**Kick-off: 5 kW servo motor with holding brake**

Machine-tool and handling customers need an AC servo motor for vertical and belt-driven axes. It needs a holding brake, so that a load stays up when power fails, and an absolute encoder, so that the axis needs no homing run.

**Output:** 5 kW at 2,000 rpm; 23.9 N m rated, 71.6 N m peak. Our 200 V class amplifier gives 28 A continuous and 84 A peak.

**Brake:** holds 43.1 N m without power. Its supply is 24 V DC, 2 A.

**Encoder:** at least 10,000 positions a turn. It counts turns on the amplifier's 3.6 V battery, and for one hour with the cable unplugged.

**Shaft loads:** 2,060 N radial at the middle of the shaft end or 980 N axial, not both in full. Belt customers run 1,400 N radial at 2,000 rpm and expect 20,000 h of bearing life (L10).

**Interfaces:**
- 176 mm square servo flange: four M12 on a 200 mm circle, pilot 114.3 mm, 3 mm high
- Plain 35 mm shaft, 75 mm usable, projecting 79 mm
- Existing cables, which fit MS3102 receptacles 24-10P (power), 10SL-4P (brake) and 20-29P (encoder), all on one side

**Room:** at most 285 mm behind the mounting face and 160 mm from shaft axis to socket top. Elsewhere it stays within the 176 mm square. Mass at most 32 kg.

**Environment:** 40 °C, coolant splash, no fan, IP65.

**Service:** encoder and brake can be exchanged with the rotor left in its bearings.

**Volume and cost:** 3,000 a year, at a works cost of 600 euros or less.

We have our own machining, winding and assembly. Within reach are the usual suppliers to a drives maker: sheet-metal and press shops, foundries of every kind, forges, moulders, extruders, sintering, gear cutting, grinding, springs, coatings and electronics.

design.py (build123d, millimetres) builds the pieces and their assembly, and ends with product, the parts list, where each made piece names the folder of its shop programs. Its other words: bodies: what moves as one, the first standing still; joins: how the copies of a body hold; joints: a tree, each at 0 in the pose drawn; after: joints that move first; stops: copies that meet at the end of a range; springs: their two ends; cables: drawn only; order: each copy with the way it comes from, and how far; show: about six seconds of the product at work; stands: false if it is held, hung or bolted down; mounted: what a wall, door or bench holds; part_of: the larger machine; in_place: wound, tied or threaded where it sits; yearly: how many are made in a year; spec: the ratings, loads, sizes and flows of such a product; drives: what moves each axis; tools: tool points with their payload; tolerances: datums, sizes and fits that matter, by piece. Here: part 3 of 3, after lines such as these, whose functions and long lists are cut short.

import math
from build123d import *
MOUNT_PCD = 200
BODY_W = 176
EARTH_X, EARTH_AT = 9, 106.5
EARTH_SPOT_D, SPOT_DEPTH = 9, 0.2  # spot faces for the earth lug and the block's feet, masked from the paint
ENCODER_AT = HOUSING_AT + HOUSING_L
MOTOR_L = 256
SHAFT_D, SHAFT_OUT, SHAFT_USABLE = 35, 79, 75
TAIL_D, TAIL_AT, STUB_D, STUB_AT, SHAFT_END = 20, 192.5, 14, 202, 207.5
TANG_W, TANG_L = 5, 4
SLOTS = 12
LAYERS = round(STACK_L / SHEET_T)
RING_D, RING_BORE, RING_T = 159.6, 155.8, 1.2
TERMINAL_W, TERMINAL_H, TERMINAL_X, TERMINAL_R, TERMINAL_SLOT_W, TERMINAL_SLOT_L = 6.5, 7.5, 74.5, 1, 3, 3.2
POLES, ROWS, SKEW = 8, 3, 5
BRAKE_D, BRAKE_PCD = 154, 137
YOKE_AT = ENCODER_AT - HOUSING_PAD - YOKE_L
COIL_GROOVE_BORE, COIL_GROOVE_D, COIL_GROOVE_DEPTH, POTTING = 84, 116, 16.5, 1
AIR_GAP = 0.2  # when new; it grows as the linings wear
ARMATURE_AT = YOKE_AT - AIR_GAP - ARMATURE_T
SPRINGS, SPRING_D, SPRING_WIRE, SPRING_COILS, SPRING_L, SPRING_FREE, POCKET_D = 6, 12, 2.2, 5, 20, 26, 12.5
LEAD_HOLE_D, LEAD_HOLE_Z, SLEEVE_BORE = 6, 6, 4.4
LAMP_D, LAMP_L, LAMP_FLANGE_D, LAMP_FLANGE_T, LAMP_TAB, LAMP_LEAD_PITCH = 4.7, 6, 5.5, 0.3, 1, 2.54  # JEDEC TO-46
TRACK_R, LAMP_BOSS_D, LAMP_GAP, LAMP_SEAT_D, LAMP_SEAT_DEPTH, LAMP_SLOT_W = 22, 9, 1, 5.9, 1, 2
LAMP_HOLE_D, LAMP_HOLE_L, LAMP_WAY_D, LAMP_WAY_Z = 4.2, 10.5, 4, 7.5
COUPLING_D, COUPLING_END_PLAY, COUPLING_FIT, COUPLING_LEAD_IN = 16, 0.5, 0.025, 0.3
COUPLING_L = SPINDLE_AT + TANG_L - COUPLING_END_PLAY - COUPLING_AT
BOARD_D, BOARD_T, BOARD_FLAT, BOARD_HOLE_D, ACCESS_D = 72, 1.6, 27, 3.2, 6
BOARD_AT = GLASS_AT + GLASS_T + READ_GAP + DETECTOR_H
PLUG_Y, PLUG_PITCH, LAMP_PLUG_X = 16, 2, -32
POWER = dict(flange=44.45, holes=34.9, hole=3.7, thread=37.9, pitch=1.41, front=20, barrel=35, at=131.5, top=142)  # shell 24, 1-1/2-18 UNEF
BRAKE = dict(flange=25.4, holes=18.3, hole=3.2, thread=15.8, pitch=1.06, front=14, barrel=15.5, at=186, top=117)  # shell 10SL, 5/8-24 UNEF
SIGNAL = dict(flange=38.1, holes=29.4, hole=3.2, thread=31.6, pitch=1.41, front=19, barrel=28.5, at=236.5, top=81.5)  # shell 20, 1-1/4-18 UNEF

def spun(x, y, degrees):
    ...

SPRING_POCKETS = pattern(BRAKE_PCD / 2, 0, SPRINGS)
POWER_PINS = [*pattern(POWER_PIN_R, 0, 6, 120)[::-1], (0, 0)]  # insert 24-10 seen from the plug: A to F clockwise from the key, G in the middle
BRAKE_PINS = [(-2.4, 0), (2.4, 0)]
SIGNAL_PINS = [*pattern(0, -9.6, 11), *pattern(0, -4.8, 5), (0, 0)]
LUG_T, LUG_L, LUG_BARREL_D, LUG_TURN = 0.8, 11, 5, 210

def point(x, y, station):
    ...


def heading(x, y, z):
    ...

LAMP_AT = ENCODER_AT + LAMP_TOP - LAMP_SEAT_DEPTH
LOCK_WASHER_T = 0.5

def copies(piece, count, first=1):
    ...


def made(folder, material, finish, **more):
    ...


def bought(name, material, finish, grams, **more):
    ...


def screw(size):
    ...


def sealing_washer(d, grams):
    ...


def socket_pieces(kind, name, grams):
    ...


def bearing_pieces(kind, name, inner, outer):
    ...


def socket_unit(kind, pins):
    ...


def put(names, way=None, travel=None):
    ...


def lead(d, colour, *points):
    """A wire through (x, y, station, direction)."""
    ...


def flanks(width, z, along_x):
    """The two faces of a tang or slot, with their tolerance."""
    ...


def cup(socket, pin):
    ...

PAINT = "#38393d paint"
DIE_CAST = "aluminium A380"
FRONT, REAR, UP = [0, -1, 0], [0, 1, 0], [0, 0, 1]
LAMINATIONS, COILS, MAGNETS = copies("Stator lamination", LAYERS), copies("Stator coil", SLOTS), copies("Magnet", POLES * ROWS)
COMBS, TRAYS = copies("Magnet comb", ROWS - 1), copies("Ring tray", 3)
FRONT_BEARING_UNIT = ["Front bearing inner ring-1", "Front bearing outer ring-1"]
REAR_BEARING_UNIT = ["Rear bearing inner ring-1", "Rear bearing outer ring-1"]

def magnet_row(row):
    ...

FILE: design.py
# Electrics, all fed from the amplifier's cabinet, which holds the breaker, stop button, contactor, overload trip, dynamic brake, battery and surge absorber
#   Motor: three phases 200 V PWM, 28 A, 84 A peak: power socket A, B, C, three 5.5 mm2 ETFE leads with sleeved joints, phase rings, four coils each, star ring
#   Earth: power socket D, 5.5 mm2 lead, lug on a serrated washer and a bare spot face of the frame; block and shell through their bare feet and rim; E, F, G are free
#   Brake: 24 V DC, 1.4 A through the stop contact: brake socket A, B, two 0.3 mm2 leads, brake coil
#   Encoder: 5 V 0.2 A, 0 V, battery 3.6 V, serial pair and shield: encoder socket, six 0.2 mm2 leads, signal plug, board; its zero against the magnets is stored at the final test
#   On the battery only the sleeping controller and two magnetic latches count turns, on 15 uA; a 0.33 F capacitor for 105 C carries them for over two hours without the cable
#   Encoder LED: 20 mA from the board's detector chip: LED plug, two 0.08 mm2 leads
PHASE_D, PHASE_AT = 3.6, (153.4, 153.5, 154.5)
PHASE_R = TERMINAL_X + RING_T + PHASE_D / 2
LUG_END = spun(LUG_L, 0, LUG_TURN)
BRAKE_LEAD_AT, BRAKE_LOOP_R = YOKE_AT + LEAD_HOLE_Z, BRAKE_D / 2 + 2.2
HARNESS_AT, HARNESS_LOOP_AT, HARNESS_Y, HARNESS_R = BOARD_AT + BOARD_T + 2.4, 227, BOARD_FLAT + 5, 4


def round_axis(r, angle, station, way):
    return *spun(r, 0, angle), station, (*spun(0, way, angle), 0)


def power_lead(colour, start, way, letter, entry):
    """From a terminal to its cup in a part turn round the terminal room: the turn lets the socket be lifted 20 to solder or change it."""
    curve = Spline(start[:3], *way, cup(POWER, POWER_PINS["ABCDEFG".index(letter)]), tangents=[Vector(v).normalized() for v in (start[3], entry)], tangent_scalars=(1, 1))
    return lead(PHASE_D, colour, *[(*(curve @ (k / 24)), curve % (k / 24)) for k in range(25)])


def brake_lead(pin):
    """From the coil through its sleeve, in a loop on the yoke's rim, to the socket: the loop lets the socket be lifted out."""
    side = math.copysign(1, pin[0])
    on_rim = lambda angle, station, way: round_axis(BRAKE_LOOP_R, 90 - side * angle, station, -side * way)
    return lead(1.2, "blue", (side, COIL_GROOVE_D / 2 - POTTING, BRAKE_LEAD_AT, (0, 1, 0)), (side, BRAKE_D / 2 - 2, BRAKE_LEAD_AT, (0, 1, 0)), (side * 4.6, BRAKE_LOOP_R, BRAKE_LEAD_AT + 1.4, (side, 0, 0.4)),
                on_rim(13, BRAKE_LEAD_AT + 5, 1), (*on_rim(17, BRAKE_LEAD_AT + 0.3, 1)[:3], (0, 0, -1)), on_rim(13, BRAKE["at"], -1), on_rim(5, BRAKE["at"], -1),
                (pin[0], BRAKE_LOOP_R + 4.5, BRAKE["at"], (0, 1, 0)), (*cup(BRAKE, pin), (0, 1, 0)))


def signal_lead(pole, colour, pin):
    """From the plug in an S through the cover's neck to the socket: the S lets the cover be drawn off and unplugged."""
    x, y, r, (pin_x, pin_y, pin_at) = (pole - 2.5) * PLUG_PITCH, HARNESS_Y, HARNESS_R, cup(SIGNAL, SIGNAL_PINS[pin])
    return lead(1, colour, (x, PLUG_Y + 4.8, HARNESS_AT, (0, 1, 0)), (x, y - r, HARNESS_AT, (0, 1, 0)), (x, y, HARNESS_AT - r, (0, 0, -1)), (x, y, HARNESS_LOOP_AT, (0, 0, -1)),
                ((x + pin_x) / 2, y + r, HARNESS_LOOP_AT - r, ((pin_x - x) / (3 * r), 1, 0)), (pin_x, y + 2 * r, HARNESS_LOOP_AT, (0, 0, 1)), (pin_x, y + 2 * r, pin_at - r, (0, 0, 1)),
                (pin_x, y + 3 * r, pin_at, (0, 1, 0)), (pin_x, pin_y, pin_at, (0, 1, 0)))


CABLES = [
    power_lead("red", round_axis(PHASE_R, 120, PHASE_AT[2], -1), [(-12, 75, 153.4), (-6.9, 92.3, 150.8), (-16.9, 101.5, 136.9), (-15.3, 99.6, 125.4), (-5.7, 100.4, 119.5)], "A", (0.7, 1, 0.9)),
    power_lead("white", (0, TERMINAL_X + RING_T, PHASE_AT[1], (0, 1, 0)), [(-2.3, 86, 150.9), (-13.6, 93.2, 123.6), (-6.8, 95.4, 116), (5.2, 99.5, 117.8)], "B", (-0.3, 1, 1.1)),
    power_lead("black", round_axis(PHASE_R, 60, PHASE_AT[0], 1),
               [(12.7, 73.4, 153.1), (-1.7, 91.4, 149.5), (-8.9, 94.3, 123.1), (7.9, 92, 116), (17.8, 93.9, 127.9), (14.8, 97.4, 136.6)], "C", (-0.6, 1, -0.2)),
    power_lead("green", (EARTH_X + LUG_END[0], BODY_W / 2 - SPOT_DEPTH + LOCK_WASHER_T + LUG_BARREL_D / 2, EARTH_AT - LUG_END[1], (LUG_END[0], 0, -LUG_END[1])),
               [(-15.2, 90.3, 120.9), (-17.4, 90.9, 134), (-10.7, 97.5, 141.8)], "D", (0.3, 1, -0.6)),
    *[brake_lead(pin) for pin in BRAKE_PINS],
    *[signal_lead(pole, *wire) for pole, wire in enumerate((("green", 9), ("blue", 10), ("yellow", 14), ("orange", 0), ("black", 1), ("red", 2)))],
    *[lead(0.8, colour, (-TRACK_R, y * LAMP_LEAD_PITCH / 2, LAMP_AT - 2, (0, 0, -1)), (-TRACK_R, y * LAMP_LEAD_PITCH / 2, ENCODER_AT + LAMP_WAY_Z + 3, (0, 0, -1)), (-TRACK_R - 3.3, y, ENCODER_AT + LAMP_WAY_Z - 0.3, (-1, 0, 0)), (LAMP_PLUG_X + 3.3, y, ENCODER_AT + LAMP_WAY_Z - 0.3, (-1, 0, 0)),
           (LAMP_PLUG_X, y, ENCODER_AT + LAMP_WAY_Z + 3, (0, 0, 1)), (LAMP_PLUG_X, y, BOARD_AT - 8, (0, 0, 1))) for y, colour in ((-1, "red"), (1, "black"))],
]

product = {
    "name": "AC servo motor, 5 kW, 2000 rpm, with holding brake and absolute encoder",
    "yearly": 3000,
    "pieces": {
        "Front flange": made("front_flange", "aluminium A356", "aluminium", inside=PAINT),  # bright where it is turned; its cast sides are black like the hollows
        "Frame": made("frame", "aluminium 6063-T6", PAINT),
        "Rear bracket": made("rear_bracket", DIE_CAST, PAINT),
        "Brake housing": made("brake_housing", DIE_CAST, PAINT),
        "Socket block": made("socket_block", DIE_CAST, PAINT),
        "Encoder cover": made("encoder_cover", DIE_CAST, PAINT),
        "Block gasket": made("block_gasket", "rubber NBR", "black rubber"),
        "Cover gasket": made("cover_gasket", "rubber NBR", "black rubber"),
        "Bearing retainer": made("bearing_retainer", "mild steel S235", "zinc steel"),
        "Shaft": made("shaft", "steel C45", "steel"),
        "Rotor core": made("rotor_core", "steel C45", "steel"),
        "Stator lamination": made("stator_lamination", "electrical steel M400-50A", "steel"),
        "Slot liner": made("slot_liner", "card", "#efe8d2 plastic", flexible=True),  # aramid paper, class F
        "Tooth insulator": made("tooth_insulator", "PPS-GF40", "#e3d6b4 plastic"),
        "Stator coil": made("stator_coil", "copper", "copper", flexible=True),
        "Ring carrier": made("ring_carrier", "PPS-GF40", "#e3d6b4 plastic"),
        "Star ring": made("star_ring", "copper", "copper"),
        "Phase ring": made("phase_ring", "copper", "copper"),
        "Ring tray": made("ring_tray", "PPS-GF40", "#e3d6b4 plastic"),
        "Magnet comb": made("magnet_comb", "PPS-GF40", "#e3d6b4 plastic"),
        "Brake yoke": made("brake_yoke", "mild steel S235", "zinc steel"),
        "Brake armature": made("brake_armature", "mild steel S235", "blackened steel"),
        "Brake plate": made("brake_plate", "mild steel S235", "blackened steel"),
        "Brake spacer": made("brake_spacer", "free-cutting steel 11SMnPb30", "steel"),
        "Brake spring": made("brake_spring", "spring steel", "blackened steel"),
        "Friction disc": made("friction_disc", "bakelite", "#5a4632 plastic"),  # fibre-filled phenolic friction compound
        "Brake hub": made("brake_hub", "steel C45", "blackened steel"),
        "Encoder base": made("encoder_base", DIE_CAST, "aluminium"),
        "Encoder spindle": made("encoder_spindle", "stainless steel 303", "stainless steel"),
        "Distance ring": made("distance_ring", "stainless steel 303", "stainless steel"),
        "Encoder coupling": made("encoder_coupling", "phenolic laminate", "#8a5a2b plastic"),  # fine cotton weave, for 120 C; its slots are greased
        "Encoder board": made("encoder_board", "FR4", "green plastic"),
        "Magnet": bought("NdFeB arc magnet N42UH, 33 x 34.3 x 4.4, nickel-plated, supplied unmagnetised", "neodymium", "nickel", 33),
        "Magnet band": bought("glass banding tape with resin, 0.2 x 20", "glass fibre tape", "#c9b98a plastic", 25, flexible=True),
        "Balance putty": bought("epoxy resin balancing putty", "epoxy resin", "#c8502a plastic", 0.5),

        "Brake coil": bought("self-bonded, taped coil of 0.5 enamelled copper wire, 600 turns, 24 V 34 W", "copper", "copper", 335),
        "Coil potting": bought("epoxy potting resin", "epoxy resin", "black plastic", 26),
        "Lead sleeve": bought("silicone sleeving 4.4 x 0.85, 19 long", "silicone", "white rubber", 0.3),
        **bearing_pieces("Front", "ball bearing 6208-2RS, 40 x 80 x 18", 115, 255),
        **bearing_pieces("Rear", "ball bearing 6206-2RS, 30 x 62 x 16", 65, 135),
        "Encoder bearing inner ring": {"bought": "BEARING 6800"},
        "Encoder bearing outer ring": {"bought": "BEARING 6800"},
        "Oil seal": bought("radial shaft seal 40 x 62 x 7, NBR, double lip", "rubber NBR", "black rubber", 16),  # its oil side faces the machine
        "Front O-ring": {"bought": "ORING 159x1.5", "material": "rubber NBR"},
        "Rear O-ring": {"bought": "ORING 162x1.5", "material": "rubber NBR"},
        "Bearing O-ring": {"bought": "ORING 62x1.5", "material": "rubber NBR"},
        "Encoder wave washer": bought("wave spring washer 15.8 x 18.8 x 0.2 for bearing 6800, 3 waves, free height 1.6", "spring steel", "blackened steel", 0.1, flexible=True),
        "Wave washer": bought("wave spring washer 52 x 61 x 0.6 for bearing 6206, 4 waves, free height 3.3", "spring steel", "blackened steel", 4, flexible=True),
        "Front circlip": bought("circlip DIN 471 40 x 1.75", "spring steel", "blackened steel", 6, flexible=True),
        "Rear circlip": bought("circlip DIN 471 30 x 1.5", "spring steel", "blackened steel", 3, flexible=True),
        "Hub circlip": bought("circlip DIN 471 25 x 1.2", "spring steel", "blackened steel", 2, flexible=True),
        "Spindle circlip": bought("circlip DIN 471 10 x 1", "spring steel", "blackened steel", 0.4, flexible=True),
        "Hub key": bought("parallel key DIN 6885 A 8 x 7 x 18", "steel C45", "steel", 7),
        "Code disc": bought("chrome-on-glass code disc 54 x 12 x 1, 10 bit absolute with a fine track of 1024 lines", "glass", "clear", 5),
        "Encoder detector": bought("photodiode array with 14 bit interpolator and SPI, 5 V, ceramic LCC-8 5 x 5 with glass reticle", "ceramic", "black plastic", 0.2),
        "Turn magnet": bought("NdFeB disc magnet N35SH 6 x 2, magnetised across its diameter", "neodymium", "nickel", 0.4),
        "Board dowel": {"bought": "ISO2338 2x8"},
        "Encoder LED": bought("infrared LED 850 nm 20 mA, TO-46 with lens", "steel", "gold", 0.4),
        "Lead bush": bought("silicone sleeving 3.2 x 0.45, 3 long", "silicone", "white rubber", 0.1),
        "Signal plug": bought("JST PH side-entry header with keyed plug, 6 poles", "PA6", "white plastic", 1),
        "LED plug": bought("JST PH top-entry header with keyed plug, 2 poles", "PA6", "white plastic", 0.4),
        # Class R: the neoprene insert seals on the shell and round each pin
        **socket_pieces("Power", "receptacle MS3102R24-10P, sealed, 7 poles, 46 A", (36, 20, 3)),
        **socket_pieces("Brake", "receptacle MS3102R10SL-4P, sealed, 2 poles, 13 A", (9, 2, 0.5)),
        **socket_pieces("Encoder", "receptacle MS3102R20-29P, sealed, 17 poles, 13 A", (26, 12, 0.6)),
        "Earth lug": bought("crimp ring terminal M4, 5.5 mm2", "copper", "tin", 1.5),
        "Earth washer": bought("serrated lock washer DIN 6798 A 4.3", "spring steel", "zinc steel", 0.1),
        # The earth screw goes in dry, every other with medium threadlocker; the sockets' screws are tightened to 0.4 N m, the retainer's to 3 N m, the M8 bolts to 18 N m
        "Earth screw": {"bought": "ISO7045 M4x6"},
        "Stator screw": {"bought": "ISO7045 M5x8"},
        "Retainer screw": screw("ISO4762 M6x25"),
        "Flange bolt": screw("ISO4762 M8x25"),
        "Bracket bolt": screw("ISO4762 M8x25"),
        "Housing bolt": screw("ISO4762 M8x60"),
        "Yoke screw": screw("ISO4762 M6x16"),
        "Plate screw": screw("ISO10642 M5x30"),
        "Base screw": screw("ISO4762 M3x10"),
        "Board screw": {"bought": "ISO7045 M3x8"},
        "Cover screw": screw("ISO7045 M4x12"),
        "Block screw": bought("pan head screw JIS B 1111 M3 x 40", "steel", "blackened steel", 2, threads=[{"male": True, "d": 3, "pitch": 0.5, "from": [0, 0, -40], "to": [0, 0, -15]}]),
        "Socket screw": screw("ISO7045 M3x10"),
        "Retainer washer": sealing_washer(6, 0.4),
        "Yoke washer": sealing_washer(6, 0.4),
        "Cover washer": sealing_washer(4, 0.2),
        "Socket washer": sealing_washer(3, 0.2),
    },
    "bodies": {
        "housing": ["Frame-1"],
        "rotor": ["Shaft-1", "Rotor core-1", *MAGNETS, *COMBS, "Magnet band-1", *copies("Balance putty", 2), "Front bearing inner ring-1", "Rear bearing inner ring-1", "Front circlip-1", "Rear circlip-1",
                  "Brake hub-1", "Hub key-1", "Hub circlip-1", "Friction disc-1", "Encoder coupling-1", "Encoder spindle-1", *copies("Encoder bearing inner ring", 2), "Spindle circlip-1", "Code disc-1", "Turn magnet-1"],
        "armature": ["Brake armature-1"],
    },
    "joins": [
        *[[a, b, "glue"] for a, b in zip(LAMINATIONS, LAMINATIONS[1:])],  # bonding varnish
        *[[sheet, "Frame-1", "press"] for sheet in LAMINATIONS],  # the frame is shrunk on
        *[[liner, LAMINATIONS[LAYERS // 2], "glue"] for liner in copies("Slot liner", SLOTS)],  # impregnating varnish, along the whole slot
        *[[insulator, LAMINATIONS[0 if k < SLOTS else -1], "glue"] for k, insulator in enumerate(copies("Tooth insulator", 2 * SLOTS))],  # pegged, wound over and varnished
        ["Ring carrier-1", LAMINATIONS[-1], "glue"],  # on its lugs and varnished
        *[[wire, ring, "solder"] for k, wire in enumerate(COILS) for ring in ("Star ring-1", f"Phase ring-{(k + 1) % 3 + 1}")],  # soft solder, with an iron
        *[[tray, ring, "glue"] for tray, ring in zip(TRAYS, copies("Phase ring", 3))],  # stacked and varnished
        ["Rotor core-1", "Shaft-1", "press"],  # shrunk on at 250 C, before the magnets
        *[[pole, "Rotor core-1", "glue"] for pole in MAGNETS + COMBS + copies("Balance putty", 2)],
        *[["Magnet band-1", pole, "glue"] for pole in MAGNETS],  # the tape's resin
        ["Front bearing inner ring-1", "Shaft-1", "press"], ["Rear bearing inner ring-1", "Shaft-1", "press"],
        ["Oil seal-1", "Front flange-1", "press"],
        ["Coil potting-1", "Brake yoke-1", "glue"], ["Coil potting-1", "Brake coil-1", "glue"], ["Lead sleeve-1", "Brake yoke-1", "press"],
        *[[ring, "Encoder base-1", "glue"] for ring in copies("Encoder bearing outer ring", 2)],  # the glue cures while the wave washer preloads them
        *[[ring, "Encoder spindle-1", "press"] for ring in copies("Encoder bearing inner ring", 2)],
        ["Code disc-1", "Encoder spindle-1", "glue"],  # centred by its tracks under a microscope, within 0.003 on the turning spindle, then cured by UV
        ["Turn magnet-1", "Encoder spindle-1", "glue"], *[[pin, "Encoder base-1", "press"] for pin in copies("Board dowel", 2)],
        ["Encoder LED-1", "Encoder base-1", "glue"], ["Lead bush-1", "Encoder base-1", "press"],
        ["Signal plug-1", "Encoder board-1", "solder"], ["LED plug-1", "Encoder board-1", "solder"], ["Encoder detector-1", "Encoder board-1", "solder"],
    ],
    "joints": [
        {"name": "shaft", "type": "hinge", "on": "housing", "moves": "rotor", "at": point(0, 0, 0), "axis": FRONT, "after": {"brake": AIR_GAP}},
        {"name": "brake", "type": "slide", "on": "housing", "moves": "armature", "at": point(0, 0, ARMATURE_AT), "axis": REAR, "range": [0, AIR_GAP]},
    ],
    "stops": [{"joint": "brake", "at": 0, "between": ["Brake armature-1", "Friction disc-1"]}, {"joint": "brake", "at": AIR_GAP, "between": ["Brake armature-1", "Brake yoke-1"]}],
    "springs": [{"copy": f"Brake spring-{k + 1}", "from": ["housing", point(x, y, YOKE_AT - AIR_GAP + SPRING_L)], "to": ["armature", point(x, y, YOKE_AT - AIR_GAP)]} for k, (x, y) in enumerate(SPRING_POCKETS)],
    "drives": [{"joint": "shaft", "by": ["Stator coil-1", MAGNETS[POLES]], "rated": 23.9, "peak": 71.6, "speed": 12000, "brake": True}],
    "tools": [{"on": "Shaft-1", "at": point(0, 0, -SHAFT_OUT / 2), "payload_kg": 210}],
    "cables": CABLES,
    "tolerances": {
        "Shaft": {"features": flanks(TANG_W, SHAFT_END - TANG_L / 2, along_x=True)},
        "Encoder spindle": {"features": flanks(TANG_W, TANG_L / 2, along_x=False)},
        "Encoder coupling": {"features": flanks(TANG_W - COUPLING_FIT, TANG_L / 2, along_x=True) + flanks(TANG_W - COUPLING_FIT, COUPLING_L - TANG_L / 2, along_x=False)},
    },
    "order": [
        put("Frame-1"),
        {"group": "stator", "steps": [
            put(LAMINATIONS[0]), *[put(sheet, REAR, 5) for sheet in LAMINATIONS[1:]],
            put(copies("Slot liner", SLOTS), REAR, 115),
            put(copies("Tooth insulator", SLOTS), FRONT, 10), put(copies("Tooth insulator", SLOTS, SLOTS + 1), REAR, 10),
            *[{"put": [wire], "in_place": "wound"} for wire in COILS],
            put("Ring carrier-1", REAR, 20), put("Star ring-1", REAR, 20),
            *[put(f"{piece}-{k}", REAR, 20) for k in (1, 2, 3) for piece in ("Ring tray", "Phase ring")]]},  # the phase leads are then soldered into the terminals and sleeved on the bench, and the stator is varnished
        put("@stator", REAR, 150), put(copies("Stator screw", 2), UP, 15),  # into the frame at 200 C
        # The four leads' free ends are drawn up through window and block, and soldered to the socket while it is held 20 above its seat
        put("Block gasket-1", UP, 15), put("Earth washer-1", UP, 10), put("Earth lug-1", UP, 10), put("Earth screw-1", UP, 15), put("Socket block-1", UP, 15),
        put("Power socket gasket-1", UP, 10), put(socket_unit("Power", POWER_PINS), UP, 20), put(copies("Socket washer", 4), UP, 25), put(copies("Block screw", 4), UP, 65),
        {"group": "rotor", "steps": [
            put("Shaft-1"), put("Rotor core-1", REAR, 185),
            put(COMBS[0], REAR, 160), *magnet_row(0), *magnet_row(1), put(COMBS[1], REAR, 125), *magnet_row(2),
            {"put": ["Magnet band-1"], "in_place": "wound"},  # the rotor is magnetised once the band has cured, then balanced
            {"put": copies("Balance putty", 2), "in_place": "poured"},
            put(REAR_BEARING_UNIT, REAR, 70), put("Rear circlip-1", REAR, 55),
            put("Bearing retainer-1", FRONT, 115), put(FRONT_BEARING_UNIT, FRONT, 110), put("Front circlip-1", FRONT, 90),
            {"group": "flange", "steps": [put("Front flange-1"), put("Front O-ring-1", REAR, 10)]}, put("@flange", FRONT, 110),
            put(copies("Retainer washer", 4), FRONT, 15), put(copies("Retainer screw", 4), FRONT, 40)]},
        put("@rotor", FRONT, 200), put(copies("Flange bolt", 4), FRONT, 40),
        {"group": "bracket", "steps": [put("Rear bracket-1"), put("Rear O-ring-1", FRONT, 15), put("Rear O-ring-2", REAR, 10), put("Wave washer-1", FRONT, 25), put("Bearing O-ring-1", FRONT, 15)]},
        put("@bracket", REAR, 75), put(copies("Bracket bolt", 2), REAR, 30),
        put("Hub key-1", UP, 15), put("Brake hub-1", REAR, 50), put("Hub circlip-1", REAR, 30),
        {"group": "brake", "steps": [
            put("Brake yoke-1"), put("Brake coil-1", FRONT, 25), put("Lead sleeve-1", UP, 25), {"put": ["Coil potting-1"], "in_place": "poured"},
            put(copies("Brake spring", SPRINGS), FRONT, 25), put("Brake armature-1", FRONT, 15), put(copies("Brake spacer", 3), FRONT, 20),
            put("Friction disc-1", FRONT, 15), put("Brake plate-1", FRONT, 10), put(copies("Plate screw", 3), FRONT, 35),
            put("Brake housing-1", REAR, 50), put(copies("Yoke washer", 4), REAR, 10), put(copies("Yoke screw", 4), REAR, 20),
            put("Brake socket gasket-1", UP, 15), put(socket_unit("Brake", BRAKE_PINS), UP, 20), put(copies("Socket screw", 4), UP, 35)]},
        put("@brake", REAR, 55), put(copies("Housing bolt", 4), REAR, 75),  # with the brake lifted by 24 V, so that its disc finds the hub's teeth
        put("Encoder coupling-1", REAR, 15),
        {"group": "encoder", "steps": [
            put("Encoder base-1"), put("Lead bush-1", heading(-1, 0, 0), 15), put("Encoder LED-1", REAR, 15), put(copies("Board dowel", 2), REAR, 10),
            {"group": "spindle", "steps": [
                put("Encoder spindle-1"), put("Turn magnet-1", REAR, 10), put(["Encoder bearing inner ring-2", "Encoder bearing outer ring-2"], FRONT, 30),
                put("Encoder wave washer-1", FRONT, 25), put("Distance ring-1", FRONT, 25),
                put(["Encoder bearing inner ring-1", "Encoder bearing outer ring-1"], FRONT, 20), put("Spindle circlip-1", FRONT, 15)]},
            put("@spindle", REAR, 35), put("Code disc-1", REAR, 10),
            {"group": "board", "steps": [put("Encoder board-1"), put("Encoder detector-1", FRONT, 10), put("Signal plug-1", REAR, 10), put("LED plug-1", FRONT, 10)]},
            put("@board", REAR, 15), put(copies("Board screw", 3), REAR, 15)]},
        put("@encoder", REAR, 15), put(copies("Base screw", 3), REAR, 45),  # as a tested unit: screws and key pass through the board's access holes
        {"group": "cover", "steps": [
            put("Encoder cover-1"), put("Encoder socket gasket-1", UP, 15), put(socket_unit("Encoder", SIGNAL_PINS), UP, 20),
            put(copies("Socket washer", 4, 5), UP, 25), put(copies("Socket screw", 4, 5), UP, 35)]},
        put("Cover gasket-1", REAR, 35), put("@cover", REAR, 35), put(copies("Cover washer", 4), REAR, 40), put(copies("Cover screw", 4), REAR, 50),
        put("Oil seal-1", FRONT, 90),
    ],
    "show": [
        {"move": {"brake": AIR_GAP}, "seconds": 0.5},
        {"move": {"shaft": 1080}, "seconds": 2.5},
        {"move": {"shaft": 990}, "seconds": 0.8},
        {"move": {"shaft": 0}, "seconds": 2},
        {"move": {"brake": 0}, "seconds": 0.4},
    ],
    "stands": False,
    "mounted": ["Front flange-1"],
    "part_of": "machine axis",
    "spec": {
        "size": [BODY_W, MOTOR_L + SHAFT_OUT, BODY_W / 2 + POWER["top"]], "grams": 29000, "volts": 200, "watts": 5000, "ip": 65,
        "mates": [["Front flange-1", f"PCD {MOUNT_PCD}"]],
        "loads": [{"on": "Shaft-1", "newtons": 2060, "way": [0, 0, -1], "at": point(0, 0, -SHAFT_OUT / 2)}, {"on": "Shaft-1", "newtons": 980, "way": REAR, "at": point(0, 0, -SHAFT_OUT)},
                  {"joint": "shaft", "newton_metres": 71.6}],
    },
}
